**Background**

We are a small workshop that builds FPV quadcopters to order for hobby pilots. Customers ask for a 2.5-inch craft to fly briskly in parks and gardens. They crash often and repair at home. We expect to build 50 a year, each for one customer.

**Goals**

- It flies on 2.5-inch propellers, with static thrust at least three times its weight.
- A brisk flight lasts at least 5 minutes on the packs that customers own: two-cell, 7.4 V, 450 mAh, 58 x 16 x 11 mm, with an XT30 plug. Packs are changed without tools.
- The camera's view can be set from level to 45 degrees up.
- After landing upside down, the pilot can right it by radio.
- The load-carrying structure can be replaced at home without soldering.

**Constraints**

- Under 100 g ready to fly, the weight at which some countries ask for registration.
- Ready to fly, it fits a case 150 x 150 x 70 mm inside.
- 10 N up or down at any motor leaves no lasting bend. Beyond that, the structure should bend rather than splinter.
- Electronics mount on the common pattern of four M2 screws on a 25.5 mm square, so that bought boards can replace ours.
- The camera is the common 14 mm wide type with an M2 thread in each side.
- Video is analogue at 5.8 GHz and control is at 2.4 GHz, to suit customers' goggles and radios.
- It is flown in dry weather only.
- The selling price is about 350 euros, without pack and radio. Tooling may cost 500 euros in all.

**Design reasoning**

**What flying and crashing ask for**

I estimate 83 g ready to fly, before leads and the boards' components. Hovering then takes 0.083 x 9.81 / 4 = 0.20 N from each rotor, and three times the weight takes 0.61 N. Flight loads are small. The 10 N at one motor decides the structure.

The pack holds 7.4 V x 0.45 Ah = 3.3 Wh. Using 80% of it in 5 minutes allows a mean of 32 W, so every gram counts even though the limit is 100 g.

**Four open rotors round a turned stack**

Ducts would protect the propellers and would fit the case. But a ring of 66 mm bore, 1 mm wall and 10 mm depth weighs about 2 g, so four add 8 g, a tenth of the craft. I leave the rotors open.

The propellers sweep 64 mm discs. The boards and canopy base are 31 mm square, and the base stands at blade height. With its sides square to the craft, the base's rounded corners would reach 20.8 mm toward the motors. A 2 mm gap to the blades would then need motors on a 77.5 mm square. That still fits the case, but lengthens every strut. Turned 45 degrees, the base reaches only 15.5 mm toward each motor. A 70 mm motor square then leaves 49.5 - 32 - 15.5 = 2 mm, and 6 mm between neighbouring discs.

The pack lies lengthwise under the centre, where a strap reaches it and the camera and antennas stay free. The price is that the craft lands on its pack. A stone could pierce the pouch cells and start a fire, so a plate of 1 mm FR4, 58 x 16 mm, lies under the whole pack. It is stuck into the strap, so that it stays on the craft when packs are changed. It is stiff, doesn't conduct and weighs 1.8 g. Drop tests have to show whether 1 mm is enough.

**A frame that bends before it breaks**

Carbon plate would be stiffer, but it can splinter, and the screw seats, strap deck and cable eye would need extra work or pieces. A mould would break the tooling limit. Sintered PA12 needs no tooling, gives these shapes in one piece and bends in a hard crash. The frame is sintered flat, so that its struts lie in the layers.

A single arm to each motor twists easily. I use two struts that spread from each motor, an inner one 2.2 mm wide and a side one 2.7 mm, with 2.2 mm braces across front and rear. All are 4 mm deep. The struts meet in pairs 19 mm from the centre, beside the stack screws at 18 mm, so loads pass straight into the bosses.

Taking both struts as cantilevers 38.5 mm long, 10 N gives 10 x 38.5 / (4.9 x 4² / 6) = 29 MPa, against roughly 45 MPa for sintered PA12. This leaves out twist; my fuller estimate puts first yield near 12 N. But 45 MPa is the material's strength, and a lasting bend can start below it. Stiffness is about 3 x 1,700 x 26 / 38.5³ = 2.3 N/mm. With some 8 g at each corner, the first mode lies below 90 Hz, and the gyro's filters must be set for it.

**Thrust, current and the pack**

I buy 1104 motors of 7,200 rpm/V, which drive the propellers directly. They give 60 / (2π x 7,200) = 1.33 mN m per ampere, so 5 mN m lasting takes 3.8 A and 9 mN m peak takes 6.8 A. I estimate 90 g of thrust each at 6 A, or 8 mN m. Hovering then needs less than 2 mN m. Each motor brings its own two ball bearings.

Four motors at peak draw 27 A. A pack rated 75C allows 34 A, but the brief gives no rating; customers' packs need at least 27 / 0.45 = 60C. The controller's bridges are 12 A each. The XT30 plug is rated at 15 A, so full throttle must stay a matter of seconds.

**Two boards, soft and hard mounting**

Bought boards on the same pattern remain the fallback, with shorter tubes if their holes are too narrow for those described below. Our own controller puts each motor's three solder pads on the edge facing that motor. The video board joins transmitter, control receiver and on-screen display. Both are ordered as populated FR4 boards, which needs no moulds.

The controller floats in silicone grommets, to keep vibration from the gyro. If the stack screws tightened against silicone, the grommets would set the clamping. So an aluminium tube, 3 mm outside with a 0.4 mm wall, stands round each screw between frame and canopy. It fixes the height and squeezes each grommet lip by 0.25 mm, a tenth. The tubes are sawn from stock.

**A canopy for camera, antenna and landing upside down**

The canopy is also sintered PA12. Its underside is open, so powder falls out, and sintering needs no supports. A softer plastic would pass less of a blow to the tubes; nylon holds screw threads and sprung fingers better.

The camera sits between cheeks 14.2 mm apart. Two M2 screws pull the cheeks onto its 14 mm case, and friction holds the angle. The lens meets the base's edge at 9.8 degrees down, and the case meets shoulders at 50 degrees up.

A brow on each side of the lens rises 39 mm above the frame, and a rear horn 41 mm. The blades stay below 20 mm. Upside down on flat ground, the craft rests on brows and horn, at most tipped onto the propellers of one side. The others are free to turn it over. The horn also stands above the video antenna, though the antenna reaches 6.5 mm further back.

**Leads that survive a pull**

The motor leads run along the side struts under tape. The supply leads pass a 220 µF capacitor and are tied to an eye under the rear right inner strut, so that a tug on the plug doesn't reach the solder. A 30 A fuse is soldered to the plug's plus pole, under a sleeve. With it, the plus side is some 15 mm longer between tie and plug, so the minus lead takes a tug there and not the fuse. The control antenna is tied under the front brace, away from the boards. One five-way plug joins the boards.

**Building and repairing it**

1. Screw the motors on from below, then fit the battery pad and strap.
2. Push grommets and tubes into the controller, set it on the frame, and solder the motor and supply leads, with the fuse already on the plug.
3. Tape and tie the leads, then add spacers and video board and connect the control antenna.
4. Fit camera and antenna in the canopy. Plug them in with the canopy held 30 mm off, coil the leads inside, and tighten the four stack screws to 0.03 N m.
5. Press on the propellers, with each motor backed from below. Last, stick the plate into the strap; earlier it would cover two stack screws.

To change the frame, the owner opens the strap, swings the plate clear of the two stack screws it covers, removes 16 motor screws and four stack screws, cuts the tapes and ties, and unplugs the control antenna. The supply plug, its fuse and the capacitor pass through the frame's side opening, so nothing is unsoldered.

**Check against the brief**

- Thrust: 4 x 90 / 83 = 4.3 times the weight by estimate; to be tested.
- Flight time: 3.3 Wh x 0.8 / 31 W = 5.1 minutes by estimate, but in doubt. Above 85 g the mean passes 32 W, and leads and the boards' components may weigh more than the 2 g that this leaves them; to be tested. Leads and populated boards have to be weighed first, and any excess must come off elsewhere, such as by titanium motor screws or thinner canopy walls.
- Pack: met for size and plug, but customers have still to be asked for its C rating; below 60C, the firmware must limit the throttle. It is held by a strap and changed by hand.
- Camera: met, 9.8 degrees down to 50 up.
- Righting by radio: the shape allows it; to be tested, with firmware that reverses the motors.
- Frame change without soldering: met.
- Mass: 83 g by estimate, without leads and the boards' components; to be weighed.
- Case: met, 134 x 134 x 61 mm.
- 10 N at a motor: 29 MPa by the simple sum; not shown, as the margin is only about a fifth and is reckoned from the strength. The stress with twist has to be compared with PA12's limit for a lasting bend, and a frame tested; if either fails, the struts must be deeper.
- Bending before splintering: to be tested.
- Camera type: met.
- Board pattern: the 25.5 mm spacing is met, but replacing our boards with bought ones is met only in part. The 3 mm tubes need 3.2 mm holes, or 4 mm ones with grommets; boards drilled for bare M2 screws don't fit. For those, a bag with each craft holds shorter tubes, which stand below and above each board and clamp it. From the frame up they are 3.1, 5.3 and 3.6 mm long if both boards are such, and 9.4 and 3.6 mm if only the video board is. If only the controller is, they are 3.1 and 10.1 mm, and sintered spacers 5.3 mm high carry our video board. A controller held so loses its damping, and a test flight must show whether its gyro copes with the vibration.
- Radio bands: provided for; both boards are unproven until the first are built. The control protocol and the video antenna's polarisation must also match each customer's radio and goggles, so both go on the order form.
- Dry weather: met; nothing is sealed.
- Price and tooling: not costed; parts, populated boards and labour have to be priced for 50 a year. Sintering, sawn tube and bought motors serve them.

Weak spots remain. A bent strut can use up the 2 mm between blade and canopy, so after a crash the owner must unplug the pack, turn each propeller by hand and change the frame if a blade touches. The nylon under the tubes carries some 26 MPa, so the stack screws need checking after the first flights. The antenna's grip depends on print tolerance: about 4 N by estimate, and perhaps 1.3 N at the loose end. If antennas drop out of the first canopies, the fingers' pads must be thicker. A short or a blocked motor could start a fire. The 30 A fuse carries the 27 A of full throttle, but that it opens on a short has to be tested with the packs that customers own. A blocked motor of 0.27 ohm draws up to 8.4 / 0.27 = 31 A from a full pack, too little over 30 A to open the fuse in time. Only firmware cuts it off, and the cut-off has to be tested with a motor held fast.

**Tests before release**

The model that follows has the plate and the fuse, and the 83 g and 5.1 minutes include them. The shorter tubes and their spacers lie in their bag and aren't drawn. The drop tests of the plate, the fuse's test on a short, the flight with a clamped controller and the cut-off test hold up release. So does every point still open in the check against the brief.

design.py (build123d, millimetres) builds the pieces and their assembly, and ends with product, the parts list, where each made piece names the folder of its shop programs. Its other words: bodies: what moves as one, the first standing still; joins: how the copies of a body hold; joints: a tree, each at 0 in the pose drawn; holds_by: the pair that keeps a setting, or hand, or load; stops: copies that meet at the end of a range; cables: drawn only; order: each copy with the way it comes from, and how far; show: about six seconds of the product at work; in_place: wound, tied or threaded where it sits; yearly: how many are made in a year; spec: the ratings, loads, sizes and flows of such a product; drives: what moves each axis; balances: it walks, flies, swims or balances. Part 1 of 2:

FILE: design.py
"""2.5-inch FPV quadcopter with a printed truss frame. The lens looks toward -y; +x is the pilot's left."""
from math import asin, atan2, cos, degrees, hypot, radians, sin, sqrt

from build123d import *

# Battery, strap and pad
STRAP_W, STRAP_T, STRAP_LAP, BUCKLE_H = 10, 1, 25, 4  # the lap holds 17 N at 7 N/cm2
BATTERY_L, BATTERY_W, BATTERY_H, BATTERY_R, BATTERY_Y = 58, 16, 11, 2, 3
END_WRAP_L, END_WRAP_T = 5, 0.2
PAD_L, PAD_W, PAD_R, PAD_T = 28, 12, 4, 1.5
PLATE_T = 1  # under the whole pack, against stones

# Frame
MOTOR_XY = 35  # the motors stand on a 70 mm square
FRAME_T = 4
BRACE_W, INNER_STRUT_W, SIDE_STRUT_W = 2.2, 2.2, 2.7
STRUT_NODE = 19  # inner and side struts meet in pairs this far from the centre
MOTOR_PAD_R, PAD_BLEND, NOSE_XY, NOSE_R = 7, 4, 5.7, 2.4
CLIP_HOLE, SCREW_HOLE = 4, 2.3
CENTRE_WINDOW, STACK_BOSS_R, END_WINDOW_R, SIDE_WINDOW_R = 23, 3.2, 0.6, 2.4
DECK_T, DECK_WINDOW_D, DECK_WINDOW_Y = 3, 5, 9.5
EYE_AT, EYE_L, EYE_H, EYE_BAR, EYE_SLOT = 12, 6, 2.4, 1.2, 3  # for the supply leads' tie, under the rear right inner strut

# Stack: the whoop pattern, four M2 on a 25.5 mm square, turned so that a corner points forward
STACK_PITCH, STACK_TURN, BOARD_SIDE = 25.5, 45, 31
CONTROLLER_T, CONTROLLER_HOLE, GROMMET_MOUTH = 1, 4, 2.4
VIDEO_T, VIDEO_HOLE, VIDEO_CHAMFER = 1.2, 3.2, 2
# Terminals, in the boards' own axes: -x faces the front right motor, +y the rear right
PAD_LINE, PHASE_PADS, PHASE_HOLE = 14.2, (6.6, 3.9, 1.2), 1
BATTERY_PADS, BATTERY_HOLE = {"VBAT": (8, 13.5), "BAT_MINUS": (4.2, 13.5)}, 1.9
# the harness is soldered to these pads of the video board, and its five-way JST SH plug goes into the controller
HARNESS_PADS = {"+5V": (-7.2, -PAD_LINE), "GND": (-5.4, -PAD_LINE), "RADIO_OUT": (-3.6, -PAD_LINE), "RADIO_IN": (8.5, -PAD_LINE), "VTX_CONTROL": (-8.5, PAD_LINE)}
HARNESS_HOLE = 0.6
HARNESS_SOCKET, USB_SOCKET, SH_PITCH, SH_MOUTH, SH_AXIS = (-5.2, -10.5), (12.3, 5.2), 1, 2.6, 1.6  # JST SH, side entry
VIDEO_SOCKET, RADIO_SOCKET, CAMERA_SOCKET = (-4, 9), (-7.5, -9), (5.5, 11.2)
COAX_PLUG_H, SH_PLUG_L = 1.8, 2  # where the leads leave their plugs
GROMMET_D, GROMMET_LIP, GROMMET_SQUEEZE, GROMMET_GRIP = 5, 2.3, 0.25, 0.1
SPACER_D, SPACER_BORE, SPACER_H = 5, 3.2, 3
# a tube round each screw stands between frame and canopy: it takes the screw's pull and a fall on the canopy, and guides the stack
PILLAR_D, PILLAR_WALL, PILLAR_SEAT_D, PILLAR_FOOT, PILLAR_HEAD, LEAD_IN = 3, 0.4, 3.2, 0.8, 0.6, 0.2
M2, M2_PITCH, M2_PILOT, M2_SUNK_HEAD, PILOT_DEPTH = 2, 0.4, 1.7, 3.8, 5.4
SINK_D, HEAD_DEPTH = 4.1, 1.2  # with the heads this deep, the stack screws reach 4.4 into the canopy
MOTOR_SCREW_L, STACK_SCREW_L, CAMERA_SCREW_L = 6, 20, 4

# Motor: 1104 outrunner, four M2 on a 9 mm circle
MOTOR_PCD, MOTOR_BASE_D, MOTOR_BASE_T, MOTOR_ARM_W = 9, 12.6, 2.5, 3.6
TUBE_D, TUBE_H = 5, 8.4
BEARING_D, BEARING_W, BEARING_RING_D, BEARING_Z = 4, 2, 2.3, (0.9, 6.4)
STATOR_D, STATOR_H, STATOR_Z, STATOR_SLOTS, TOOTH_W, COIL_END = 11, 4, 3.9, 9, 1, 0.8
BELL_D, BELL_Z, RING_H, RING_T, RIM_H, SPOKES = 14.3, 3.2, 4.8, 0.6, 0.6, 6
MAGNETS, MAGNET_T, MAGNET_ARC = 12, 0.85, 25
SHAFT_D, SHAFT_TOP, CLIP_D, CLIP_T, GROOVE_D = 1.5, 16, 2.8, 0.3, 1.1
SEAT_D, SEAT_Z = 7.5, 11.5
VOLTS, MOTOR_PEAK_A = 7.4, 6.8
LEAD_D, SLEEVE_T, SLEEVE_FROM, SLEEVE_TO = 0.9, 0.25, 4.5, 12
TAPE_FROM, TAPE_L, TAPE_T = 13, 18, 0.3

# Propeller: T-mount hub, 1.5 mm shaft and two M2 holes 5 mm apart
HUB_D, HUB_H, HUB_BORE, HUB_HOLE_PITCH, HUB_HOLE_ANGLE = 9.8, 5.5, 1.49, 5, 34
DIMPLE_D, DIMPLE_R, DIMPLE_ANGLE, BLADES = 1, 3.7, 6, 3
BLADE = [  # leading edge: radius, angle, height; trailing edge: radius, angle, height; thickness
    (4.4, 70, 3.5, 4.4, -42, 2.6, 1.3),
    (6.7, 59.5, 5, 6.7, -31.5, 1.3, 1.2),
    (9, 52, 6.2, 9, -25, -0.4, 1.1),
    (11.3, 45.3, 6.8, 11.3, -19.5, -1.7, 1),
    (13.6, 38.3, 6.7, 13.6, -7.5, -0.1, 0.9),
    (15.9, 32.5, 6.45, 15.9, -2, 1.05, 0.85),
    (18.2, 27.7, 6.1, 18.2, 0.7, 1.75, 0.8),
    (20.5, 23.7, 5.65, 20.5, 1.7, 2.15, 0.75),
    (22.8, 20.2, 5.1, 22.8, 1.9, 2.3, 0.7),
    (25.1, 16.9, 4.5, 25.1, 1.6, 2.3, 0.6),
    (27.3, 13.8, 3.9, 27.4, 1.1, 2.25, 0.55),
    (29.5, 10.6, 3.2, 29.7, 0.5, 2.15, 0.5),
    (31.5, 6.2, 2.5, 32, 0, 2, 0.4)]
ROTORS = {  # side, end, sense from above (1 anticlockwise), angle of the first blade's tip
    "front right": (-1, -1, -1, 69), "front left": (1, -1, 1, 258),
    "rear left": (1, 1, -1, 8), "rear right": (-1, 1, 1, -15)}

# Canopy; heights from its underside
BASE_T, BASE_R, BASE_EDGE_R, WALL = 5, 2.8, 0.6, 1.4
HOOD = [  # height, front y, five points (x, y) of the left flank, rear y
    (4, -17, (6.5, -13.8), (10.9, -7.8), (14, -0.9), (15.7, 5), (8.9, 12.3), 16),
    (8.7, -18.2, (7, -15.2), (11.2, -8.1), (13.6, -0.9), (14.4, 4.9), (8.5, 11.8), 14.5),
    (13.7, -18.4, (7.3, -15.6), (11.4, -8.3), (12.8, -1), (12.8, 4.7), (7.2, 10), 12.9),
    (18.7, -17.4, (6.7, -14.6), (10.7, -8.4), (11.6, -1.5), (10.7, 3.7), (6, 8.2), 10.6),
    (22.7, -14.6, (5.7, -12.4), (8.8, -7.6), (9.7, -2.4), (8.5, 2), (4.5, 5.2), 6.8),
    (25.4, -10.6, (3.8, -9.3), (5.8, -6.6), (6.4, -3.3), (5.4, -0.3), (2.8, 1.6), 2.4),
    (26.6, -6.6, (1.2, -6.2), (1.9, -5.3), (2.1, -4.3), (1.8, -3.3), (1, -2.6), -2.3)]
HOOD_INSIDE = (0.88, 0.92)  # the inside's share of the outside, across and up
HORN_ROOT, HORN_LEAN, HORN_BLEND = (0, 3.5, 14.2), 50, 4
HORN = [  # distance along it, half width, underside, ridge
    (-4, 4, -5, 4), (0, 8, -7.5, 7.2), (4, 7.6, -7.3, 6.4), (8, 5.9, -5.8, 4.4), (12, 4.3, -3.8, 3.3),
    (16, 3.1, -2.5, 2.6), (19, 2.7, -2.2, 2), (20.6, 2.1, -1.7, 1.4), (21.3, 1.1, -0.8, 0.6)]
CHEEK_X, SCOOP_Y, SCOOP_R = 10.6, 3.6, 2.4
BOSS_D, BOSS_X, RECESS_D, RECESS_FLOOR_D, RECESS_X = 12, 11.2, 9, 4.6, 8.8
WINDOW = [(6, -1), (10.8, -1), (13.9, -3.2), (15.3, 1.4), (13.4, 3.2), (6, 3.2)]
WINDOW_H = 6.2
SLOT, SLOT_END_Y, SLOT_LIP_R = [(6.6, -22), (6.5, -14), (5.7, -8), (3.3, -2.6)], -0.4, 0.8
BROW = [(6, -9.4, 6.2), (7.2, -12.4, 9.4), (7.4, -13.4, 13.5), (7.3, -12.6, 17.6), (7.1, -10.2, 21), (6.6, -6.4, 23.6), (6.2, -2, 24.4), (6.4, 1.9, 23.2), (6.2, 3.4, 19)]
BROW_D, BROW_BLEND = 4, 2
BAY_W, BAY_FRONT, BAY_BACK, BAY_CORNER_R = 14.2, -10.8, 9, 2
SHOULDER_W, SHOULDER_L, SHOULDER_T = 2.4, 2.2, 2.5  # the camera's upper stops
CUP_D, CUP_L, CUP_DEPTH, COAX_HOLE = 14.2, 9, 7, 4
# the cup's rear wall is two sprung fingers; each presses on the antenna with about 3 N, so that it goes in and out with about 4 N
CUP_BORE, CUP_LEAD_IN, SLIT, SADDLE_ARC, FINGER_ARC, FINGER_TIP_ARC = 11.3, 3.2, 0.8, 70, 75, 15  # arcs to each side of the middle
FINGER_RELIEF = 0.9

# Camera: 14 mm nano size, M2 in each side
PIVOT_Y, PIVOT_H, CAMERA_TILT = -2, 12.3, 36
TILT_UP = 50
CAMERA_W, CAMERA_DEPTH, CAMERA_WALL = 14, 6, 0.8
BARREL_D, LOCK_RING_D, BEZEL_D, BEZEL_L, LENS_FACE, GLASS_D = 8, 9.6, 11.4, 2.6, 10.7, 3.4

# Antennas, ties, capacitor and plugs
ANTENNA_D, ANTENNA_L, ANTENNA_TIP, ANTENNA_LEAN = 10.8, 14, (0, 23.2, 18.7), 42
ANTENNA_CONE, ANTENNA_GRIP = 2.5, 0.45
DIPOLE_L, DIPOLE_D, FEED_L, FEED_D, STEM_L, STEM_RISE, COAX_D = 38, 2.2, 18, 3.6, 11.2, 2.1, 1.13
TIE_W, TIE_T, TIE_X, TIE_SLANT, TIE_HEAD = 2.5, 0.8, 3, 30, (4.4, 4.2, 3.6)
CAPACITOR_D, CAPACITOR_L, CAPACITOR_AT, CAPACITOR_DROP = 6.3, 6, 18.2, 1.4
SPLICE_D, SPLICE_ROOT, SPLICE_TIPS = 2.8, 1.5, [(-0.4, -1.4, 9.8), (3.6, -1.4, 10.6)]  # sleeves over the legs, in the can's axes
XT30_W, XT30_H, XT30_PITCH, XT30_L, XT30_NOSE, XT30_AT = 10.2, 5.2, 5, 10, 5.5, (-11, 55.5)
XH_W, XH_L, XH_H, XH_PITCH, XH_AT = 9.8, 7.6, 4, 2.5, (5.5, 53.5)
FUSE_W, FUSE_L = 3.6, 10  # in its sleeve; it stays within the XT30's outline
POWER_D, SIGNAL_D = 2, 0.8

# Levels and places that follow from the sizes
PLATE_Z = 2 * STRAP_T
BATTERY_Z = PLATE_Z + PLATE_T + END_WRAP_T  # the pack lies on its end wraps
FRAME_Z = BATTERY_Z + BATTERY_H + PAD_T
FRAME_TOP = FRAME_Z + FRAME_T
CONTROLLER_Z = FRAME_TOP + GROMMET_LIP
GROMMET_H = 2 * GROMMET_LIP + CONTROLLER_T
VIDEO_Z = FRAME_TOP + GROMMET_H + SPACER_H
CANOPY_Z = VIDEO_Z + VIDEO_T + SPACER_H
PILLAR_L = PILLAR_FOOT + CANOPY_Z - FRAME_TOP + PILLAR_HEAD
PIVOT = (0, PIVOT_Y, CANOPY_Z + PIVOT_H)
SILL = (PIVOT_Y - BAY_FRONT, PIVOT_H - BASE_T)  # tilted down, the lens comes to lie on the base's edge
TILT_DOWN = round(degrees(asin(BEZEL_D / 2 / hypot(*SILL)) - atan2(SILL[1], SILL[0])), 1)
STACK_R = STACK_PITCH / sqrt(2)
STACK_HOLES = [(0, -STACK_R), (STACK_R, 0), (0, STACK_R), (-STACK_R, 0)]
CORNERS = [rotor[:2] for rotor in ROTORS.values()]
EDGE_NORMALS = {"front right": (-1, 0), "front left": (0, -1), "rear left": (1, 0), "rear right": (0, 1)}
MOTOR_PADS = {name: [(x * PAD_LINE - y * along, y * PAD_LINE - x * along) for along in PHASE_PADS] for name, (x, y) in EDGE_NORMALS.items()}
ON_FLOOR = (Align.CENTER, Align.CENTER, Align.MIN)


def polar(radius, angle, z=0):
    return Vector(radius * cos(radians(angle)), radius * sin(radians(angle)), z)


def leaning(origin, lean):
    """A plane whose normal leans backward from upright by this angle."""
    return Plane(origin, (1, 0, 0), (0, sin(radians(lean)), cos(radians(lean))))


def on_strut(side, end, z=0):
    """A motor's place, with x along its side strut."""
    heading = degrees(atan2(-end * MOTOR_XY, side * (STRUT_NODE - MOTOR_XY)))
    return Location((side * MOTOR_XY, end * MOTOR_XY, z), (0, 0, heading))


ANTENNA_FOOT = leaning(ANTENNA_TIP, ANTENNA_LEAN).offset(-ANTENNA_L)
EYE = Location((-MOTOR_XY, MOTOR_XY), degrees(atan2(STRUT_NODE - MOTOR_XY, MOTOR_XY))) * Pos(EYE_AT, 0)  # x along the inner strut


# ---------------------------------------------------------------- printed and cut pieces

def between(corners, widths):
    """The corners of the opening that struts of these widths leave, running anticlockwise from corner to corner."""
    corners = [Vector(corner) for corner in corners]
    runs = [(end - start).normalized() for start, end in zip(corners, corners[1:] + corners[:1])]
    return [corner + (runs[k] * widths[k - 1] - runs[k - 1] * widths[k]) / (2 * runs[k - 1].cross(runs[k]).Z) for k, corner in enumerate(corners)]


def make_frame():
    motors = [(MOTOR_XY, MOTOR_XY), (-MOTOR_XY, MOTOR_XY), (-MOTOR_XY, -MOTOR_XY), (MOTOR_XY, -MOTOR_XY)]
    outline = [*motors[:2], (-STRUT_NODE, 0), *motors[2:], (STRUT_NODE, 0)]
    flare = degrees(atan2(sqrt(2 * NOSE_XY ** 2 - (MOTOR_PAD_R - NOSE_R) ** 2), MOTOR_PAD_R - NOSE_R))
    with BuildSketch() as windows:
        with BuildSketch() as end_window:
            Polygon(*between([(0, STRUT_NODE), *motors[:2]], [INNER_STRUT_W, BRACE_W, INNER_STRUT_W]), align=None)
            fillet(end_window.vertices(), END_WINDOW_R)
        with BuildSketch() as side_window:
            Polygon(*between([(STRUT_NODE, 0), motors[0], (0, STRUT_NODE)], [SIDE_STRUT_W, INNER_STRUT_W, INNER_STRUT_W]), align=None)
            fillet(side_window.vertices(), SIDE_WINDOW_R)
        mirror(about=Plane.YZ)
        mirror(about=Plane.XZ)
        RectangleRounded(CENTRE_WINDOW, CENTRE_WINDOW, SIDE_WINDOW_R, rotation=STACK_TURN)
    with BuildPart() as frame:
        with BuildSketch() as plan:
            Polygon(*between(outline, [-BRACE_W, -SIDE_STRUT_W, -SIDE_STRUT_W] * 2), align=None)
            add(windows, mode=Mode.SUBTRACT)
            with Locations(STACK_HOLES):
                Circle(STACK_BOSS_R)
            for side, end in CORNERS:  # each motor pad flares into a bumper nose on the diagonal
                motor, outward = Vector(side, end) * MOTOR_XY, degrees(atan2(end, side))
                with BuildLine():
                    heel = CenterArc(motor, MOTOR_PAD_R, outward + flare, 360 - 2 * flare)
                    toe = CenterArc(motor + Vector(side, end) * NOSE_XY, NOSE_R, outward - flare, 2 * flare)
                    Line(heel @ 1, toe @ 0)
                    Line(toe @ 1, heel @ 0)
                make_face()
            for motor in motors:  # and blends into its brace and side strut
                fillet(plan.face().outer_wire().vertices().sort_by_distance(Vector(motor) * (1 - MOTOR_PAD_R / MOTOR_XY))[:2], PAD_BLEND)
        extrude(amount=FRAME_T)
        # battery deck, with a gap for the strap on each side
        with BuildSketch():
            Rectangle(STACK_PITCH, STACK_PITCH, rotation=STACK_TURN)
            Rectangle(BATTERY_W, 2 * STACK_R, mode=Mode.INTERSECT)
            with Locations((0, DECK_WINDOW_Y), (0, -DECK_WINDOW_Y)):
                Circle(DECK_WINDOW_D / 2, mode=Mode.SUBTRACT)
        extrude(amount=DECK_T)
        with BuildSketch():
            with Locations([on_strut(*corner) for corner in CORNERS]):
                Circle(CLIP_HOLE / 2)
                with PolarLocations(MOTOR_PCD / 2, 4, 45):  # the 9 mm motor pattern
                    Circle(SCREW_HOLE / 2)
        extrude(amount=FRAME_T, mode=Mode.SUBTRACT)
        # the stack screws' heads sink in, clear of the battery
        with Locations(STACK_HOLES), Locations(Location((0, 0, HEAD_DEPTH - (SINK_D - M2_SUNK_HEAD) / 2), (180, 0, 0))):
            CounterSinkHole(SCREW_HOLE / 2, SINK_D / 2, counter_sink_angle=90)
        with Locations([(x, y, FRAME_T) for x, y in STACK_HOLES]):  # the pillars' seats
            CounterSinkHole(PILLAR_SEAT_D / 2, PILLAR_SEAT_D / 2 + LEAD_IN, PILLAR_FOOT, 90)
        with BuildSketch(Plane(EYE * Plane.XZ.location)):  # eye for a cable tie
            Trapezoid(EYE_L + 2 * EYE_H, EYE_H, 45, rotation=180, align=(Align.CENTER, Align.MIN))
            Rectangle(EYE_SLOT, EYE_H - EYE_BAR, align=(Align.CENTER, Align.MAX), mode=Mode.SUBTRACT)
        extrude(amount=INNER_STRUT_W / 2, both=True)
    return frame.part


def closed_curve(points):
    """A smooth face through points that run evenly round it."""
    return Face(Wire([Edge.make_spline([Vector(point) for point in points], periodic=True, parameters=list(range(len(points) + 1)))]))


def hood_sections(across=1, up=1):
    """The hood's level sections; shrunk toward the pivot's plumb line, they bound its inside."""
    outlines = [(z, [(0, front), *flank, (0, rear), *((-x, y) for x, y in flank[::-1])]) for z, front, *flank, rear in HOOD]
    return [Pos(0, 0, z * up) * closed_curve([(x * across, PIVOT_Y + (y - PIVOT_Y) * across) for x, y in outline]) for z, outline in outlines]


def horn_sections():
    return [leaning(HORN_ROOT, HORN_LEAN).offset(along) * closed_curve([(half * sin(radians(a)), ((ridge - under) * cos(radians(a)) - ridge - under) / 2) for a in range(0, 360, 45)])
            for along, half, under, ridge in HORN]


def sector(radius, heading, half_angle):
    with BuildSketch() as wedge:
        with BuildLine():
            rim = CenterArc((0, 0), radius, heading - half_angle, 2 * half_angle)
            Polyline(rim @ 1, (0, 0), rim @ 0)
        make_face()
    return wedge.sketch


def make_canopy():
    pivot = Plane((0, PIVOT_Y, PIVOT_H), (0, 1, 0), (1, 0, 0))
    with BuildPart() as room:  # the hood's inside: a 14 mm nano camera's bay between the cheeks
        loft(hood_sections(*HOOD_INSIDE))
        with Locations([(side * (BAY_W + BOARD_SIDE) / 2, SCOOP_Y + WALL - BOARD_SIDE / 2) for side in (1, -1)]):
            Box(BOARD_SIDE, BOARD_SIDE, BOARD_SIDE, align=ON_FLOOR, mode=Mode.SUBTRACT)
        # at the steepest tilt the case's flat back lies on a shoulder of each cheek
        with BuildSketch(leaning(pivot.origin, TILT_UP - 90).offset(-CAMERA_DEPTH / 2)):
            with Locations((0, (CAMERA_W - SHOULDER_L) / 2)), GridLocations(BAY_W, 0, 2, 1):
                Rectangle(2 * SHOULDER_W, SHOULDER_L)
        extrude(amount=-SHOULDER_T, mode=Mode.SUBTRACT)
    with BuildPart() as canopy:
        loft(hood_sections())
        # the horn rights the craft after a crash and guards the antenna
        loft(horn_sections())
        hood, horn = canopy.faces().sort_by(SortBy.AREA)[-1], canopy.faces().sort_by_distance(leaning(HORN_ROOT, HORN_LEAN).offset(HORN[-3][0]).origin).filter_by(GeomType.BSPLINE)[0]
        fillet([edge for edge in hood.edges() if any(edge.is_same(other) for other in horn.edges())], HORN_BLEND)
        # a brow runs up beside the lens and over the top
        for side in (1, -1):
            with BuildLine():
                brow = Spline([(side * x, y, z) for x, y, z in BROW])
            with BuildSketch(Plane(brow @ 0, z_dir=brow % 0)):
                Circle(BROW_D / 2)
            sweep(path=brow)
            fillet(canopy.faces().sort_by(SortBy.AREA)[-1].inner_wires().sort_by(Axis.X, reverse=side < 0)[-1].edges(), BROW_BLEND)
        # lens slot, with a rounded lip
        with BuildSketch():
            with BuildLine():
                lip = Spline(*SLOT, (0, SLOT_END_Y), *((-x, y) for x, y in SLOT[::-1]))
                Line(lip @ 1, lip @ 0)
            make_face()
        extrude(amount=BOARD_SIDE, mode=Mode.SUBTRACT)
        fillet([edge for edge in canopy.edges(Select.LAST) if edge.center().Z > BASE_T and edge.center().Y < 0 and edge.length > SLOT_LIP_R * 10], SLOT_LIP_R)
        # a scoop in each flank leaves a flat cheek and frees the side corner's screw
        with BuildSketch():
            with Locations([(side * (CHEEK_X + BOARD_SIDE / 2), SCOOP_Y - BOARD_SIDE / 2) for side in (1, -1)]):
                RectangleRounded(BOARD_SIDE, BOARD_SIDE, SCOOP_R)
        extrude(amount=BOARD_SIDE, mode=Mode.SUBTRACT)
        add(room.part, mode=Mode.SUBTRACT)
        with BuildPart() as base:  # an upturned tray with a post in each corner
            with BuildSketch():
                RectangleRounded(BOARD_SIDE, BOARD_SIDE, BASE_R, rotation=STACK_TURN)
            extrude(amount=BASE_T)
            fillet(base.edges().group_by(Axis.Z)[-1], BASE_EDGE_R)
            with BuildSketch():
                Rectangle(BOARD_SIDE - 2 * WALL, BOARD_SIDE - 2 * WALL, rotation=STACK_TURN)
                with Locations(STACK_HOLES):
                    Circle(BASE_R, mode=Mode.SUBTRACT)
            extrude(amount=BASE_T - WALL, mode=Mode.SUBTRACT)
            with BuildSketch():
                with Locations((0, (BAY_FRONT + BAY_BACK) / 2)):
                    RectangleRounded(BAY_W, BAY_BACK - BAY_FRONT, BAY_CORNER_R)
            extrude(amount=BASE_T, mode=Mode.SUBTRACT)
        # antenna cup
        with BuildSketch(ANTENNA_FOOT.offset(CUP_DEPTH)):
            Circle(CUP_D / 2)
        extrude(amount=-CUP_L)
        # pivot bosses, with a dished recess for each screw's head
        for side in (1, -1):
            with BuildSketch(Plane.XY.offset(PIVOT_H)):
                Polygon(*[(side * x, PIVOT_Y + r) for x, r in ((RECESS_X, 0), (BOSS_X, 0), (BOSS_X, BOSS_D / 2 - 1), (RECESS_X, BOSS_D / 2 + 0.6))][::side], align=None)
            revolve(axis=Axis(pivot.origin, pivot.z_dir))
            with BuildSketch(Plane.XY.offset(PIVOT_H)):
                Polygon(*[(side * x, PIVOT_Y + r) for x, r in ((RECESS_X, 0), (BOSS_X + 1, 0), (BOSS_X + 1, RECESS_D / 2), (BOSS_X, RECESS_D / 2), (RECESS_X, RECESS_FLOOR_D / 2))][::side], align=None)
            revolve(axis=Axis(pivot.origin, pivot.z_dir), mode=Mode.SUBTRACT)
        with BuildSketch(pivot):
            Circle(SCREW_HOLE / 2)
        extrude(amount=BOSS_X, both=True, mode=Mode.SUBTRACT)
        # side windows
        with BuildSketch():
            Polygon(*WINDOW, align=None)
            mirror(about=Plane.YZ)
        extrude(amount=WINDOW_H, mode=Mode.SUBTRACT)
        # the antenna's seat, with a saddle in front and a pad on each finger's tip
        with BuildSketch(Plane(ANTENNA_FOOT.origin, ANTENNA_FOOT.x_dir, -ANTENNA_FOOT.y_dir)):
            Polygon((0, 0), (CUP_BORE / 2 - ANTENNA_CONE, 0), (CUP_BORE / 2, ANTENNA_CONE), (CUP_BORE / 2, ANTENNA_L + 2), (0, ANTENNA_L + 2), align=None)
        revolve(axis=Axis(ANTENNA_FOOT.origin, ANTENNA_FOOT.z_dir), mode=Mode.SUBTRACT)
        with BuildSketch(ANTENNA_FOOT.offset(ANTENNA_CONE)):  # the fingers taper on the inside, so that they bend evenly
            with Locations((0, FINGER_RELIEF)):
                Circle(ANTENNA_D / 2)
        extrude(amount=CUP_DEPTH - ANTENNA_CONE, mode=Mode.SUBTRACT)
        for heading, arc, bore in ((-90, SADDLE_ARC, ANTENNA_D), (90, FINGER_TIP_ARC, ANTENNA_D - 2 * ANTENNA_GRIP)):
            with BuildSketch(ANTENNA_FOOT.offset(ANTENNA_CONE)):
                add(sector((CUP_BORE + CUP_D) / 4, heading, arc))
                Circle(bore / 2, mode=Mode.SUBTRACT)
            extrude(amount=CUP_DEPTH - ANTENNA_CONE)
        with Locations(ANTENNA_FOOT.offset(CUP_DEPTH - CUP_LEAD_IN)):
            Cone(ANTENNA_D / 2 - ANTENNA_GRIP, CUP_BORE / 2, CUP_LEAD_IN, align=ON_FLOOR, mode=Mode.SUBTRACT)
        with BuildSketch(ANTENNA_FOOT.offset(ANTENNA_CONE)):  # a slot frees the fingers from the cup's floor, and a slit parts them
            add(sector(CUP_D / 2 + SLIT, 90, FINGER_ARC))
        extrude(amount=SLIT, mode=Mode.SUBTRACT)
        with BuildSketch(ANTENNA_FOOT.offset(ANTENNA_CONE)):
            Rectangle(SLIT, CUP_D, align=(Align.CENTER, Align.MIN))
        extrude(amount=CUP_DEPTH, mode=Mode.SUBTRACT)
        with BuildSketch(ANTENNA_FOOT):  # the way for the antenna's cable
            Circle(COAX_HOLE / 2)
        extrude(amount=-ANTENNA_L, mode=Mode.SUBTRACT)
        # pilot holes, in which the stack screws form their threads
        with BuildSketch():
            with Locations(STACK_HOLES):
                Circle(M2_PILOT / 2)
        extrude(amount=PILOT_DEPTH, mode=Mode.SUBTRACT)
        with Locations(STACK_HOLES), Locations(Rot(180, 0, 0)):  # the pillars' seats
            CounterSinkHole(PILLAR_SEAT_D / 2, PILLAR_SEAT_D / 2 + LEAD_IN, PILLAR_HEAD, 90)
    return canopy.part


def make_stack_pillar():
    with BuildPart() as pillar:
        with BuildSketch():
            Circle(PILLAR_D / 2)
            Circle(PILLAR_D / 2 - PILLAR_WALL, mode=Mode.SUBTRACT)
        extrude(amount=PILLAR_L)
    return pillar.part


def make_battery_pad():
    with BuildPart() as pad:
        with BuildSketch():
            RectangleRounded(PAD_W, PAD_L, PAD_R)
        extrude(amount=PAD_T)
    return pad.part


def make_battery_plate():
    with BuildPart() as plate:
        with BuildSketch():
            RectangleRounded(BATTERY_W, BATTERY_L, BATTERY_R)
        extrude(amount=PLATE_T)
    return plate.part


# ---------------------------------------------------------------- boards

def make_flight_controller():
    with BuildPart() as board:
        with BuildSketch():
            RectangleRounded(BOARD_SIDE, BOARD_SIDE, (BOARD_SIDE - STACK_PITCH) / 2)
            with GridLocations(STACK_PITCH, STACK_PITCH, 2, 2):
                Circle(CONTROLLER_HOLE / 2, mode=Mode.SUBTRACT)
            with PolarLocations(STACK_R + CONTROLLER_HOLE / 2, 4, STACK_TURN):  # the grommets go in from the corners
                Rectangle(CONTROLLER_HOLE, GROMMET_MOUTH, mode=Mode.SUBTRACT)
        extrude(amount=CONTROLLER_T)
    return board.part


def make_video_board():
    with BuildPart() as board:
        with BuildSketch() as outline:
            Rectangle(BOARD_SIDE, BOARD_SIDE)
            chamfer(outline.vertices(), VIDEO_CHAMFER)
            with GridLocations(STACK_PITCH, STACK_PITCH, 2, 2):
                Circle(VIDEO_HOLE / 2, mode=Mode.SUBTRACT)
        extrude(amount=VIDEO_T)
    return board.part


# ---------------------------------------------------------------- motor, bought as a unit; z = 0 on the frame

def ring(outer, bore, z, height):
    """A plain ring on the z axis."""
    with BuildPart() as part:
        with BuildSketch(Plane.XY.offset(z)):
            Circle(outer / 2)
            Circle(bore / 2, mode=Mode.SUBTRACT)
        extrude(amount=height)
    return part.part


def make_motor_base():
    with BuildPart() as base:
        with BuildSketch():
            SlotOverall(MOTOR_BASE_D, MOTOR_ARM_W, rotation=45)
            SlotOverall(MOTOR_BASE_D, MOTOR_ARM_W, rotation=-45)
            Circle(TUBE_D / 2 + 0.8)
            with PolarLocations(MOTOR_PCD / 2, 4, 45):
                Circle(M2 / 2, mode=Mode.SUBTRACT)
        extrude(amount=MOTOR_BASE_T)
        Cylinder(TUBE_D / 2, TUBE_H, align=ON_FLOOR)
        # two bearing seats with a step between them
        Cylinder(BEARING_D / 2 - 0.4, TUBE_H, align=ON_FLOOR, mode=Mode.SUBTRACT)
        Cylinder(BEARING_D / 2, BEARING_Z[0] + BEARING_W, align=ON_FLOOR, mode=Mode.SUBTRACT)
        with Locations((0, 0, BEARING_Z[1])):
            Cylinder(BEARING_D / 2, BEARING_W, align=ON_FLOOR, mode=Mode.SUBTRACT)
    return base.part


def make_motor_stator():
    with BuildPart() as stator:
        with BuildSketch(Plane.XY.offset(STATOR_Z)):
            Circle(STATOR_D / 2)
            Circle(STATOR_D / 2 - 0.5, mode=Mode.SUBTRACT)
            with PolarLocations(STATOR_D / 2, STATOR_SLOTS, 180 / STATOR_SLOTS):
                Rectangle(2, 0.9, mode=Mode.SUBTRACT)  # slot openings
            with PolarLocations(STATOR_D / 4, STATOR_SLOTS):
                Rectangle(STATOR_D / 2 - 0.4, TOOTH_W)
            Circle(TUBE_D / 2 + 0.5)
            Circle(TUBE_D / 2, mode=Mode.SUBTRACT)
        extrude(amount=STATOR_H)
    return stator.part


def make_motor_winding():
    inner, outer = TUBE_D / 2 + 0.7, STATOR_D / 2 - 0.7
    with BuildPart() as winding:
        for slot in range(STATOR_SLOTS):
            out = polar(1, slot * 360 / STATOR_SLOTS)
            with BuildSketch(Plane(out * inner + Vector(0, 0, STATOR_Z + STATOR_H / 2), (0, 0, 1), out)):
                RectangleRounded(STATOR_H + 2 * COIL_END, TOOTH_W + 1.2, COIL_END)
                Rectangle(STATOR_H, TOOTH_W, mode=Mode.SUBTRACT)
            extrude(amount=outer - inner)
        add(ring(2 * inner + 0.8, 2 * inner - 0.6, STATOR_Z - COIL_END + 0.2, 0.4))  # the wires from coil to coil
    return winding.part


def make_motor_bearing_outer():
    return ring(BEARING_D, BEARING_RING_D + 0.06, 0, BEARING_W)  # with balls and shields


def make_motor_bearing_inner():
    return ring(BEARING_RING_D, SHAFT_D, 0, BEARING_W)


def make_motor_bell():
    rim, seat, under = BELL_D / 2, SEAT_D / 2, BELL_Z + RING_H
    with BuildPart() as bell:
        with BuildSketch(Plane.XZ):
            Polygon((SHAFT_D / 2, TUBE_H), (BEARING_RING_D / 2, TUBE_H), (BEARING_RING_D / 2, under + 1.1), (STATOR_D / 2 - 0.4, under + 1.1),
                    (rim - 1.2, under), (rim, under), (rim, under + RIM_H / 2), (rim - 0.4, under + RIM_H), (STATOR_D / 2 - 0.3, under + 1.9),
                    (seat, SEAT_Z - 1), (seat, SEAT_Z), (SHAFT_D / 2, SEAT_Z), align=None)
        revolve(axis=Axis.Z)
        with BuildSketch(Plane.XY.offset(under)) as windows:
            Circle(rim - 0.65)
            Circle(seat + 0.2, mode=Mode.SUBTRACT)
            with PolarLocations(rim / 2, SPOKES):
                Rectangle(rim, 0.9, mode=Mode.SUBTRACT)
            fillet(windows.vertices(), 0.5)
        extrude(amount=SEAT_Z, mode=Mode.SUBTRACT)
        with Locations((0, 0, SEAT_Z)), GridLocations(HUB_HOLE_PITCH, 0, 2, 1):
            Hole(M2 / 2)
    return bell.part


def make_motor_flux_ring():
    return ring(BELL_D, BELL_D - 2 * RING_T, BELL_Z, RING_H)


def make_motor_magnet():
    with BuildPart() as magnet:
        with BuildSketch(Plane.XZ):
            with Locations((BELL_D / 2 - RING_T - MAGNET_T / 2, BELL_Z + RING_H - STATOR_H / 2)):
                Rectangle(MAGNET_T, STATOR_H)
        revolve(axis=Axis.Z, revolution_arc=MAGNET_ARC)
    return magnet.part


def make_motor_shaft():
    with BuildPart() as shaft:
        with Locations((0, 0, 0.2)):
            Cylinder(SHAFT_D / 2, SHAFT_TOP - 0.2, align=ON_FLOOR)
        chamfer(shaft.edges().sort_by(Axis.Z)[-1], 0.3)
        add(ring(CLIP_D, GROOVE_D, BEARING_Z[0] - CLIP_T, CLIP_T), mode=Mode.SUBTRACT)
    return shaft.part


def make_motor_clip():
    with BuildPart() as clip:
        with BuildSketch(Plane.XY.offset(BEARING_Z[0] - CLIP_T)):
            Circle(BEARING_RING_D / 2)
            Circle(GROOVE_D / 2, mode=Mode.SUBTRACT)
            Rectangle(CLIP_D, 0.8, align=(Align.MIN, Align.CENTER), mode=Mode.SUBTRACT)
        extrude(amount=CLIP_T)
    return clip.part


def make_motor_lead_sleeve():
    with BuildPart() as sleeve:
        with BuildSketch(Plane.YZ.offset(SLEEVE_FROM)):
            with Locations((0, SLEEVE_T + LEAD_D / 2)):
                SlotOverall(3 * LEAD_D + 2 * SLEEVE_T, LEAD_D + 2 * SLEEVE_T)
                SlotOverall(3 * LEAD_D, LEAD_D, mode=Mode.SUBTRACT)
        extrude(amount=SLEEVE_TO - SLEEVE_FROM)
    return sleeve.part


# ---------------------------------------------------------------- propellers

def make_propeller_ccw():
    with BuildPart() as blade:
        for r_lead, a_lead, z_lead, r_trail, a_trail, z_trail, thick in BLADE:
            lead, trail = polar(r_lead, a_lead, z_lead), polar(r_trail, a_trail, z_trail)
            chord = (lead - trail).length
            camber = 0.035 * chord
            with BuildSketch(Plane(trail, lead - trail, (lead - trail).cross(Vector(0, 0, 1)))):
                with BuildLine():
                    Spline((0, 0.12), (0.3 * chord, 0.8 * camber + 0.35 * thick), (0.68 * chord, camber + thick / 2), (0.94 * chord, 0.3 * camber + 0.35 * thick), (chord, 0))
                    Spline((chord, 0), (0.94 * chord, 0.3 * camber - 0.35 * thick), (0.68 * chord, camber - thick / 2), (0.3 * chord, 0.8 * camber - 0.35 * thick), (0, -0.12))
                    Line((0, -0.12), (0, 0.12))
                make_face()
        loft()
    with BuildPart() as propeller:
        Cylinder(HUB_D / 2, HUB_H, align=ON_FLOOR)
        fillet(propeller.edges().sort_by(Axis.Z)[-1], 0.4)
        with PolarLocations(0, BLADES):
            add(blade.part)
        with Locations((0, 0, HUB_H)):
            Hole(HUB_BORE / 2)
            with PolarLocations(HUB_HOLE_PITCH / 2, 2, HUB_HOLE_ANGLE):
                Hole(M2 / 2)
            with PolarLocations(DIMPLE_R, BLADES, DIMPLE_ANGLE):
                Hole(DIMPLE_D / 2, 0.4)
    return propeller.part


def make_propeller_cw():
    with BuildPart() as propeller:
        add(make_propeller_ccw())
        mirror(about=Plane.XZ, mode=Mode.REPLACE)
    return propeller.part


# ---------------------------------------------------------------- camera, bought as a unit; z along the lens, x through the pivot

def make_camera_case():
    with BuildPart() as case:
        with BuildSketch():
            RectangleRounded(CAMERA_W, CAMERA_W, 1.2)
        extrude(amount=CAMERA_DEPTH / 2, both=True)
        chamfer(case.edges().group_by(Axis.Z)[-1], 0.5)
        with Locations((0, 0, -CAMERA_WALL)):
            Box(BARREL_D, CAMERA_W - 2 * CAMERA_WALL, CAMERA_DEPTH, mode=Mode.SUBTRACT)  # room for the sensor board
        Hole(BARREL_D / 2 - 0.5)
        with Locations(Plane.YZ.offset(CAMERA_W / 2), Plane.ZY.offset(CAMERA_W / 2)):
            Hole(M2 / 2, (CAMERA_W - BARREL_D) / 2)
    return case.part


def make_camera_sensor():
    with BuildPart() as sensor:
        with Locations((0, 0, -CAMERA_DEPTH / 2)):
            Box(BARREL_D, CAMERA_W - 2 * CAMERA_WALL, CAMERA_WALL, align=ON_FLOOR)
            Box(5, 5, 2 * CAMERA_WALL, align=ON_FLOOR)
    return sensor.part


def make_camera_lens():
    front, neck = CAMERA_DEPTH / 2, LENS_FACE - BEZEL_L
    with BuildPart() as lens:
        with BuildSketch(Plane.XZ):
            Polygon((0, 1), (BARREL_D / 2 - 0.5, 1), (BARREL_D / 2 - 0.5, front), (BARREL_D / 2, front), (BARREL_D / 2, neck), (BEZEL_D / 2, neck),
                    (BEZEL_D / 2, LENS_FACE - 0.5), (BEZEL_D / 2 - 0.5, LENS_FACE), (BEZEL_D / 2 - 1.1, LENS_FACE), (GLASS_D / 2 + 0.4, LENS_FACE - 0.4),
                    (GLASS_D / 2, LENS_FACE - 0.1), (GLASS_D / 2, LENS_FACE - 1), (0, LENS_FACE - 1), align=None)
        revolve(axis=Axis.Z)
        with BuildSketch(Plane.XY.offset(neck)):  # the knurled focus ring
            Circle(LOCK_RING_D / 2)
            with PolarLocations(LOCK_RING_D / 2, 24):
                Rectangle(0.5, 0.5, rotation=45, mode=Mode.SUBTRACT)
        extrude(amount=-2)
    return lens.part


def make_camera_glass():
    with BuildPart() as glass:
        with BuildSketch(Plane.XZ):
            with BuildLine():
                Polyline((0, LENS_FACE), (0, LENS_FACE - 1), (GLASS_D / 2, LENS_FACE - 1), (GLASS_D / 2, LENS_FACE - 0.5))
                TangentArc((0, LENS_FACE), (GLASS_D / 2, LENS_FACE - 0.5), tangent=(1, 0))
            make_face()
        revolve(axis=Axis.Z)
    return glass.part


# ---------------------------------------------------------------- other bought parts

def make_video_antenna():
    with BuildPart() as antenna:
        Cylinder(ANTENNA_D / 2, ANTENNA_L, align=ON_FLOOR)
        fillet(antenna.edges().sort_by(Axis.Z)[-1], 0.7)
        chamfer(antenna.edges().sort_by(Axis.Z)[0], ANTENNA_CONE)
    return antenna.part


def make_receiver_antenna():
    with BuildPart() as antenna:
        for y, z, width, height in ((0, 0, 1.8, 1.8), (FEED_D / 2 + TIE_T, 0.4, 2, 2), (4.9, 1.8, 4.6, 3.6), (7.7, STEM_RISE, 4.4, 3.8), (STEM_L, STEM_RISE, 3.4, 3.2)):
            with BuildSketch(Plane((0, y, z), (1, 0, 0), (0, 1, 0))):
                RectangleRounded(width, height, 0.45 * height)
        loft(ruled=True)
        with Locations((0, 4.2, 2.9)):  # a round flat on its neck
            Cylinder(1.1, FEED_D, align=ON_FLOOR, mode=Mode.SUBTRACT)
        Cylinder(DIPOLE_D / 2, DIPOLE_L, rotation=(0, 90, 0))
        with BuildPart() as feed:  # the sleeve over the feed point
            Cylinder(FEED_D / 2, FEED_L, rotation=(0, 90, 0))
            chamfer(feed.edges().filter_by(GeomType.CIRCLE), (FEED_D - DIPOLE_D) / 3)
    return antenna.part


def make_cable_tie():
    """On a slant round the front brace and the dipole under it; its loop is a rectangle"""
    high = FRAME_T + FEED_D
    with BuildPart() as tie:
        with BuildSketch(Plane.YZ):
            RectangleRounded(FEED_D + 2 * TIE_T, high + 2 * TIE_T, TIE_T + 0.3)
            Rectangle(FEED_D, high, mode=Mode.SUBTRACT)
        extrude(amount=2 * TIE_W, both=True)
        with Locations(Rot(0, 0, -TIE_SLANT)):
            Box(TIE_W, 4 * high, 2 * high, mode=Mode.INTERSECT)
            with Locations((0, FEED_D / 2 + 1.6, high / 2 + TIE_T / 2)):
                Box(TIE_W, 2.4, TIE_T)
        with BuildPart() as head:
            with Locations(Rot(0, 0, -TIE_SLANT) * Pos(0, FEED_D / 2 + 1.4 + TIE_HEAD[1] / 2, high / 2 + 1.4)):
                Box(*TIE_HEAD)
                fillet(head.edges(), 0.5)
    return tie.part


def make_lead_tie():
    """Through the frame's eye and round both supply leads under it; z = 0 on top of the leads"""
    with BuildPart() as tie:
        with BuildSketch(Plane.YZ) as bundle:
            Polygon((INNER_STRUT_W / 2, EYE_BAR), (-INNER_STRUT_W / 2, EYE_BAR), (-POWER_D, 0), (-POWER_D, -POWER_D), (POWER_D, -POWER_D), (POWER_D, 0), align=None)
            fillet(bundle.vertices().group_by(Axis.Y)[0], 0.4 * POWER_D)
            inside = bundle.face()
            offset(amount=TIE_T)
            add(inside, mode=Mode.SUBTRACT)
        extrude(amount=TIE_W / 2, both=True)
        with BuildPart() as head:
            with Locations((0, 0, -POWER_D - TIE_HEAD[2] / 2)):
                Box(*TIE_HEAD)
            fillet(head.edges(), 0.5)
            with Locations((0, 0, -POWER_D - TIE_HEAD[2] / 2 - TIE_T / 2)):
                Box(TIE_W, TIE_HEAD[1], 2 * TIE_T, mode=Mode.SUBTRACT)  # the pawl's window
    return tie.part


def make_tape_wrap():
    """Two turns round a side strut and the three motor leads on it."""
    with BuildPart() as wrap:
        with BuildSketch(Plane.YZ) as turns:
            with Locations((0, -TAPE_T)):
                Rectangle(SIDE_STRUT_W + 2 * TAPE_T, FRAME_T + LEAD_D + SLEEVE_T + 2 * TAPE_T, align=(Align.CENTER, Align.MIN))
            fillet(turns.vertices().group_by(Axis.Y)[-1], LEAD_D / 2 + TAPE_T)
            fillet(turns.vertices().group_by(Axis.Y)[0], TAPE_T)
        extrude(amount=TAPE_L)
        with BuildSketch(Plane.YZ) as bundle:
            Rectangle(SIDE_STRUT_W, FRAME_T + LEAD_D + SLEEVE_T, align=(Align.CENTER, Align.MIN))
            fillet(bundle.vertices().group_by(Axis.Y)[-1], LEAD_D / 2)
        extrude(amount=TAPE_L, mode=Mode.SUBTRACT)
    return wrap.part


def make_grommet():
    """At its free height: between frame and spacer each lip is squeezed by a tenth."""
    with BuildPart() as grommet:
        with Locations((0, 0, -GROMMET_SQUEEZE), (0, 0, GROMMET_LIP + CONTROLLER_T)):
            Cylinder(GROMMET_D / 2, GROMMET_LIP + GROMMET_SQUEEZE, align=ON_FLOOR)
        fillet(grommet.edges().filter_by(GeomType.CIRCLE), 0.4)
        Cylinder(CONTROLLER_HOLE / 2, GROMMET_H, align=ON_FLOOR)
        Hole((PILLAR_D - GROMMET_GRIP) / 2)
    return grommet.part


def make_spacer():
    return ring(SPACER_D, SPACER_BORE, 0, SPACER_H)


def make_socket_screw(length):
    with BuildPart() as screw:
        Cylinder(1.9, 2, align=ON_FLOOR)
        chamfer(screw.edges().sort_by(Axis.Z)[-1], 0.2)
        with Locations((0, 0, -length)):
            Cylinder(M2 / 2, length, align=ON_FLOOR)
        chamfer(screw.edges().sort_by(Axis.Z)[0], 0.24)
        with BuildSketch(Plane.XY.offset(2)):
            RegularPolygon(0.75, 6, major_radius=False)
        extrude(amount=-1.1, mode=Mode.SUBTRACT)
    return screw.part


def make_pan_screw(length):
    with BuildPart() as screw:
        Cylinder(2, 1.6, align=ON_FLOOR)
        fillet(screw.edges().sort_by(Axis.Z)[-1], 0.85)
        with Locations((0, 0, -length)):
            Cylinder(M2 / 2, length, align=ON_FLOOR)
        chamfer(screw.edges().sort_by(Axis.Z)[0], 0.24)
        with BuildSketch(Plane.XY.offset(1.6)):
            Rectangle(2, 0.5)
            Rectangle(0.5, 2)
        extrude(amount=-0.9, mode=Mode.SUBTRACT)
    return screw.part


def make_countersunk_screw(length):
    with BuildPart() as screw:
        with BuildSketch(Plane.XZ):
            Polygon((0, 0), (0, -length), (M2 / 2 - 0.3, -length), (M2 / 2, 0.5 - length), (M2 / 2, (M2 - M2_SUNK_HEAD) / 2), (M2_SUNK_HEAD / 2, 0), align=None)
        revolve(axis=Axis.Z)
        with BuildSketch():
            Rectangle(1.8, 0.5)
            Rectangle(0.5, 1.8)
        extrude(amount=-0.8, mode=Mode.SUBTRACT)
    return screw.part


def make_battery():
    """Two pouch cells, one on the other, in a clear sleeve; z = 0 under them."""
    with BuildPart() as pack:
        with BuildSketch(Plane.XZ):
            with Locations((0, BATTERY_H / 2)):
                RectangleRounded(BATTERY_W, BATTERY_H, BATTERY_R)
                with GridLocations(BATTERY_W, 0, 2, 1):
                    Rectangle(0.7, 0.7, rotation=45, mode=Mode.SUBTRACT)  # the seam between the cells
        extrude(amount=BATTERY_L / 2 - END_WRAP_T, both=True)
    return pack.part


def make_battery_end_wrap():
    with BuildPart() as wrap:
        with BuildSketch(Plane.XZ.offset(BATTERY_L / 2)):
            with Locations((0, BATTERY_H / 2)):
                RectangleRounded(BATTERY_W + 2 * END_WRAP_T, BATTERY_H + 2 * END_WRAP_T, BATTERY_R + END_WRAP_T)
        extrude(amount=-END_WRAP_L)
        fillet(wrap.edges().group_by(Axis.Y)[0], 2 * END_WRAP_T)
        with BuildSketch(Plane.XZ.offset(BATTERY_L / 2 - END_WRAP_T)):
            with Locations((0, BATTERY_H / 2)):
                RectangleRounded(BATTERY_W, BATTERY_H, BATTERY_R)
        extrude(amount=-END_WRAP_L, mode=Mode.SUBTRACT)
    return wrap.part


def make_battery_strap():
    """Round plate, pack and deck; its tail turns in the buckle and lies back on itself, down the side and under the plate. z = 0 under it."""
    high, buckle_z = BATTERY_Z - PLATE_Z + BATTERY_H + PAD_T + DECK_T, BATTERY_Z + BATTERY_H - BUCKLE_H
    tail_x = BATTERY_W / 2 + buckle_z - STRAP_LAP
    with BuildPart() as strap:
        with BuildSketch(Plane.XZ) as outside:
            with Locations((0, STRAP_T)):
                Rectangle(BATTERY_W + 2 * STRAP_T, high + 2 * STRAP_T, align=(Align.CENTER, Align.MIN))
            fillet(outside.vertices(), STRAP_T)
            with Locations((tail_x, 0)):
                Rectangle(BATTERY_W / 2 + 2 * STRAP_T - tail_x, buckle_z, align=Align.MIN)
            fillet(outside.vertices().group_by(Axis.Y)[0].sort_by(Axis.X)[-1], 2 * STRAP_T)
        extrude(amount=STRAP_W / 2, both=True)
        with Locations((BATTERY_W / 2, 0, buckle_z)):  # the buckle
            Box(3 * STRAP_T, STRAP_W + 3 * STRAP_T, BUCKLE_H, align=(Align.MIN, Align.CENTER, Align.MIN))
        with BuildSketch(Plane.XZ):
            with Locations((0, 2 * STRAP_T)):
                Rectangle(BATTERY_W, high, align=(Align.CENTER, Align.MIN))
        extrude(amount=STRAP_W / 2, both=True, mode=Mode.SUBTRACT)
    return strap.part


def make_capacitor():
    with BuildPart() as can:
        Cylinder(CAPACITOR_D / 2, CAPACITOR_L, align=ON_FLOOR)
        fillet(can.edges().filter_by(GeomType.CIRCLE), 0.4)
        for side, tip in zip((-1, 1), SPLICE_TIPS):
            leg = Vector(tip) - Vector(side * SPLICE_ROOT, 0, CAPACITOR_L - 1)
            with BuildSketch(Plane(tip, z_dir=leg)):
                Circle(SPLICE_D / 2)
            extrude(amount=-leg.length)
    return can.part


def xt30_section(less):
    """The XT30's keyed outline: square at the plus pole (+x), round at the minus pole."""
    with BuildSketch() as section:
        Rectangle(XT30_W - 2 * less, XT30_H - 2 * less)
        fillet(section.vertices().group_by(Axis.X)[0], XT30_H / 2 - less - 0.1)
    return section.sketch


def make_xt30_plug():
    """The craft's half, with its pins in a shroud; z = 0 where the halves meet."""
    with BuildPart() as plug:
        extrude(xt30_section(0), amount=-XT30_L)
        extrude(xt30_section(0.6), amount=-XT30_NOSE, mode=Mode.SUBTRACT)
        with Locations((0, 0, -XT30_NOSE)), GridLocations(XT30_PITCH, 0, 2, 1):
            Cylinder(1, XT30_NOSE - 1, align=ON_FLOOR)
    return plug.part


def make_xt30_socket():
    with BuildPart() as socket:
        extrude(xt30_section(0), amount=XT30_L - XT30_NOSE + 1)
        extrude(xt30_section(0.65), amount=-XT30_NOSE)
        with Locations((0, 0, -XT30_NOSE)), GridLocations(XT30_PITCH, 0, 2, 1):
            Cylinder(0.98, XT30_NOSE, align=ON_FLOOR, mode=Mode.SUBTRACT)
    return socket.part


def make_fuse():
    """In its sleeve; z = 0 where the plus lead enters, and the plug's plus pole at the other end."""
    with BuildPart() as fuse:
        with BuildSketch():
            RectangleRounded(FUSE_W, FUSE_W, 0.6)
        extrude(amount=FUSE_L)
    return fuse.part


def make_balance_plug():
    """JST XH, three ways; its wires enter at y = 0."""
    with BuildPart() as plug:
        Box(XH_W - 1.6, XH_L, XH_H, align=(Align.CENTER, Align.MIN, Align.MIN))
        Box(XH_W, 1, XH_H, align=(Align.CENTER, Align.MIN, Align.MIN))
        with Locations((0, XH_L / 2 + 1, XH_H)), GridLocations(2 * XH_PITCH, 0, 2, 1):
            Box(0.7, XH_L - 2, 0.6, align=ON_FLOOR)  # key ribs
        with Locations((0, XH_L, XH_H / 2)), GridLocations(XH_PITCH, 0, 3, 1):
            Box(1, XH_L, 1, mode=Mode.SUBTRACT)
    return plug.part

# ---------------------------------------------------------------- places

MOTORS = [on_strut(*corner, FRAME_TOP) for corner in CORNERS]
HUBS = [Location((side * MOTOR_XY, end * MOTOR_XY, FRAME_TOP), (0, 0, angle)) for side, end, sense, angle in ROTORS.values()]
BELLS = [hub * Rot(0, 0, rotor[2] * HUB_HOLE_ANGLE) for hub, rotor in zip(HUBS, ROTORS.values())]
CONTROLLER = Location((0, 0, CONTROLLER_Z), (0, 0, STACK_TURN))
VIDEO = Location((0, 0, VIDEO_Z), (0, 0, STACK_TURN))
CAMERA = Location(PIVOT, (90 - CAMERA_TILT, 0, 0))
ANTENNA = Pos(0, 0, CANOPY_Z) * ANTENNA_FOOT.location
DIPOLE_Y = (BRACE_W - FEED_D) / 2 - MOTOR_XY
DIPOLE = Pos(0, DIPOLE_Y, FRAME_Z - FEED_D / 2)
TIE_Z = FRAME_Z + (FRAME_T - FEED_D) / 2
LEAD_TIE = Pos(0, 0, FRAME_Z - EYE_H) * EYE
BATTERY = Pos(0, BATTERY_Y, BATTERY_Z)
CAPACITOR = on_strut(-1, 1, FRAME_Z) * Location((CAPACITOR_AT, SIDE_STRUT_W / 2 + TAPE_T, -CAPACITOR_DROP), (-90, 0, 0))
XT30 = Plane((*XT30_AT, XT30_H / 2), (0, 1, 0), (1, 0, 0)).location
FUSE = XT30 * Pos(XT30_PITCH / 2, 0, -XT30_L - FUSE_L)
BALANCE = Pos(*XH_AT, 0)
FROM_BELOW = Rot(180, 0, 0)

if __name__ == "__main__":
    motor_base, stator, winding, sleeve = make_motor_base(), make_motor_stator(), make_motor_winding(), make_motor_lead_sleeve()
    bearing_outer, bearing_inner = make_motor_bearing_outer(), make_motor_bearing_inner()
    bell, flux_ring, magnet, shaft, clip = make_motor_bell(), make_motor_flux_ring(), make_motor_magnet(), make_motor_shaft(), make_motor_clip()
    propeller_cw, propeller_ccw = make_propeller_cw(), make_propeller_ccw()
    motor_screw, stack_screw, camera_screw = make_socket_screw(MOTOR_SCREW_L), make_countersunk_screw(STACK_SCREW_L), make_pan_screw(CAMERA_SCREW_L)
    pillar = make_stack_pillar()
    grommet, spacer, tape, tie, end_wrap = make_grommet(), make_spacer(), make_tape_wrap(), make_cable_tie(), make_battery_end_wrap()
    assembly = Compound(children=[
        Pos(0, 0, FRAME_Z) * make_frame(),  # Frame-1
        Pos(0, 0, CANOPY_Z) * make_canopy(),  # Canopy-1
        CONTROLLER * make_flight_controller(),  # Flight controller-1
        VIDEO * make_video_board(),  # Video board-1
        *[motor * motor_base for motor in MOTORS],  # Motor base
        *[motor * stator for motor in MOTORS],  # Motor stator
        *[motor * winding for motor in MOTORS],  # Motor winding
        *[motor * sleeve for motor in MOTORS],  # Motor lead sleeve
        *[motor * Pos(0, 0, z) * bearing_outer for motor in MOTORS for z in BEARING_Z],  # Motor bearing outer ring
        *[place * Pos(0, 0, z) * bearing_inner for place in BELLS for z in BEARING_Z],  # Motor bearing inner ring
        *[place * bell for place in BELLS],  # Motor bell
        *[place * flux_ring for place in BELLS],  # Motor flux ring
        *[place * Rot(0, 0, k * 360 / MAGNETS) * magnet for place in BELLS for k in range(MAGNETS)],  # Motor magnet
        *[place * shaft for place in BELLS],  # Motor shaft
        *[place * clip for place in BELLS],  # Motor clip
        *[hub * Pos(0, 0, SEAT_Z) * propeller_cw for hub in HUBS[0::2]],  # Propeller CW
        *[hub * Pos(0, 0, SEAT_Z) * propeller_ccw for hub in HUBS[1::2]],  # Propeller CCW
        *[motor * Pos(polar(MOTOR_PCD / 2, 45 + 90 * k, -FRAME_T)) * FROM_BELOW * motor_screw for motor in MOTORS for k in range(4)],  # Motor screw
        *[motor * Pos(TAPE_FROM, 0, -FRAME_T) * tape for motor in MOTORS],  # Tape wrap
        *[Pos(x, y, FRAME_TOP - PILLAR_FOOT) * pillar for x, y in STACK_HOLES],  # Stack pillar
        *[Pos(x, y, FRAME_TOP) * grommet for x, y in STACK_HOLES],  # Grommet
        *[Pos(x, y, VIDEO_Z - SPACER_H) * spacer for x, y in STACK_HOLES],  # Lower spacer
        *[Pos(x, y, CANOPY_Z - SPACER_H) * spacer for x, y in STACK_HOLES],  # Upper spacer
        *[Pos(x, y, FRAME_Z + HEAD_DEPTH) * FROM_BELOW * stack_screw for x, y in STACK_HOLES],  # Stack screw
        CAMERA * make_camera_case(),  # Camera case-1
        CAMERA * make_camera_sensor(),  # Camera sensor-1
        CAMERA * make_camera_lens(),  # Camera lens-1
        CAMERA * make_camera_glass(),  # Camera glass-1
        *[CAMERA * Location((side * RECESS_X, 0, 0), (0, side * 90, 0)) * camera_screw for side in (1, -1)],  # Camera screw
        ANTENNA * make_video_antenna(),  # Video antenna-1
        DIPOLE * make_receiver_antenna(),  # Receiver antenna-1
        *[Location((side * TIE_X, DIPOLE_Y, TIE_Z), (0, 90 - side * 90, 0)) * tie for side in (1, -1)],  # Cable tie
        LEAD_TIE * make_lead_tie(),  # Lead tie-1
        CAPACITOR * make_capacitor(),  # Capacitor-1
        Pos(0, 0, FRAME_Z - PAD_T) * make_battery_pad(),  # Battery pad-1
        BATTERY * make_battery(),  # Battery-1
        *[BATTERY * Rot(0, 0, turn) * end_wrap for turn in (0, 180)],  # Battery end wrap
        Pos(0, BATTERY_Y, PLATE_Z) * make_battery_plate(),  # Battery plate-1
        make_battery_strap(),  # Battery strap-1
        XT30 * make_xt30_plug(),  # XT30 plug-1
        FUSE * make_fuse(),  # Fuse-1
        XT30 * make_xt30_socket(),  # XT30 socket-1
        BALANCE * make_balance_plug(),  # Balance plug-1
    ])


# ---------------------------------------------------------------- cables

def at(place, *point):
    return (place * Pos(*point)).position


def cable(d, colour, points, headings=None, starts_on="frame"):
    """headings: {number of a point: direction}; at the other points a cable heads from the one before to the one after."""
    points = [Vector(point) for point in points]
    runs = [(end - start).normalized() for start, end in zip(points, points[1:])]
    ways = [before + after for before, after in zip(runs[:1] + runs, runs + runs[-1:])]
    for k, heading in (headings or {}).items():
        ways[k] = Vector(heading)
    bodies = [starts_on] + ["frame"] * (len(points) - 1)
    return {"d": d, "finish": f"{colour} rubber",
            "through": [[body, [round(v, 2) for v in point], [round(v, 3) for v in way.normalized()]] for body, point, way in zip(bodies, points, ways)]}
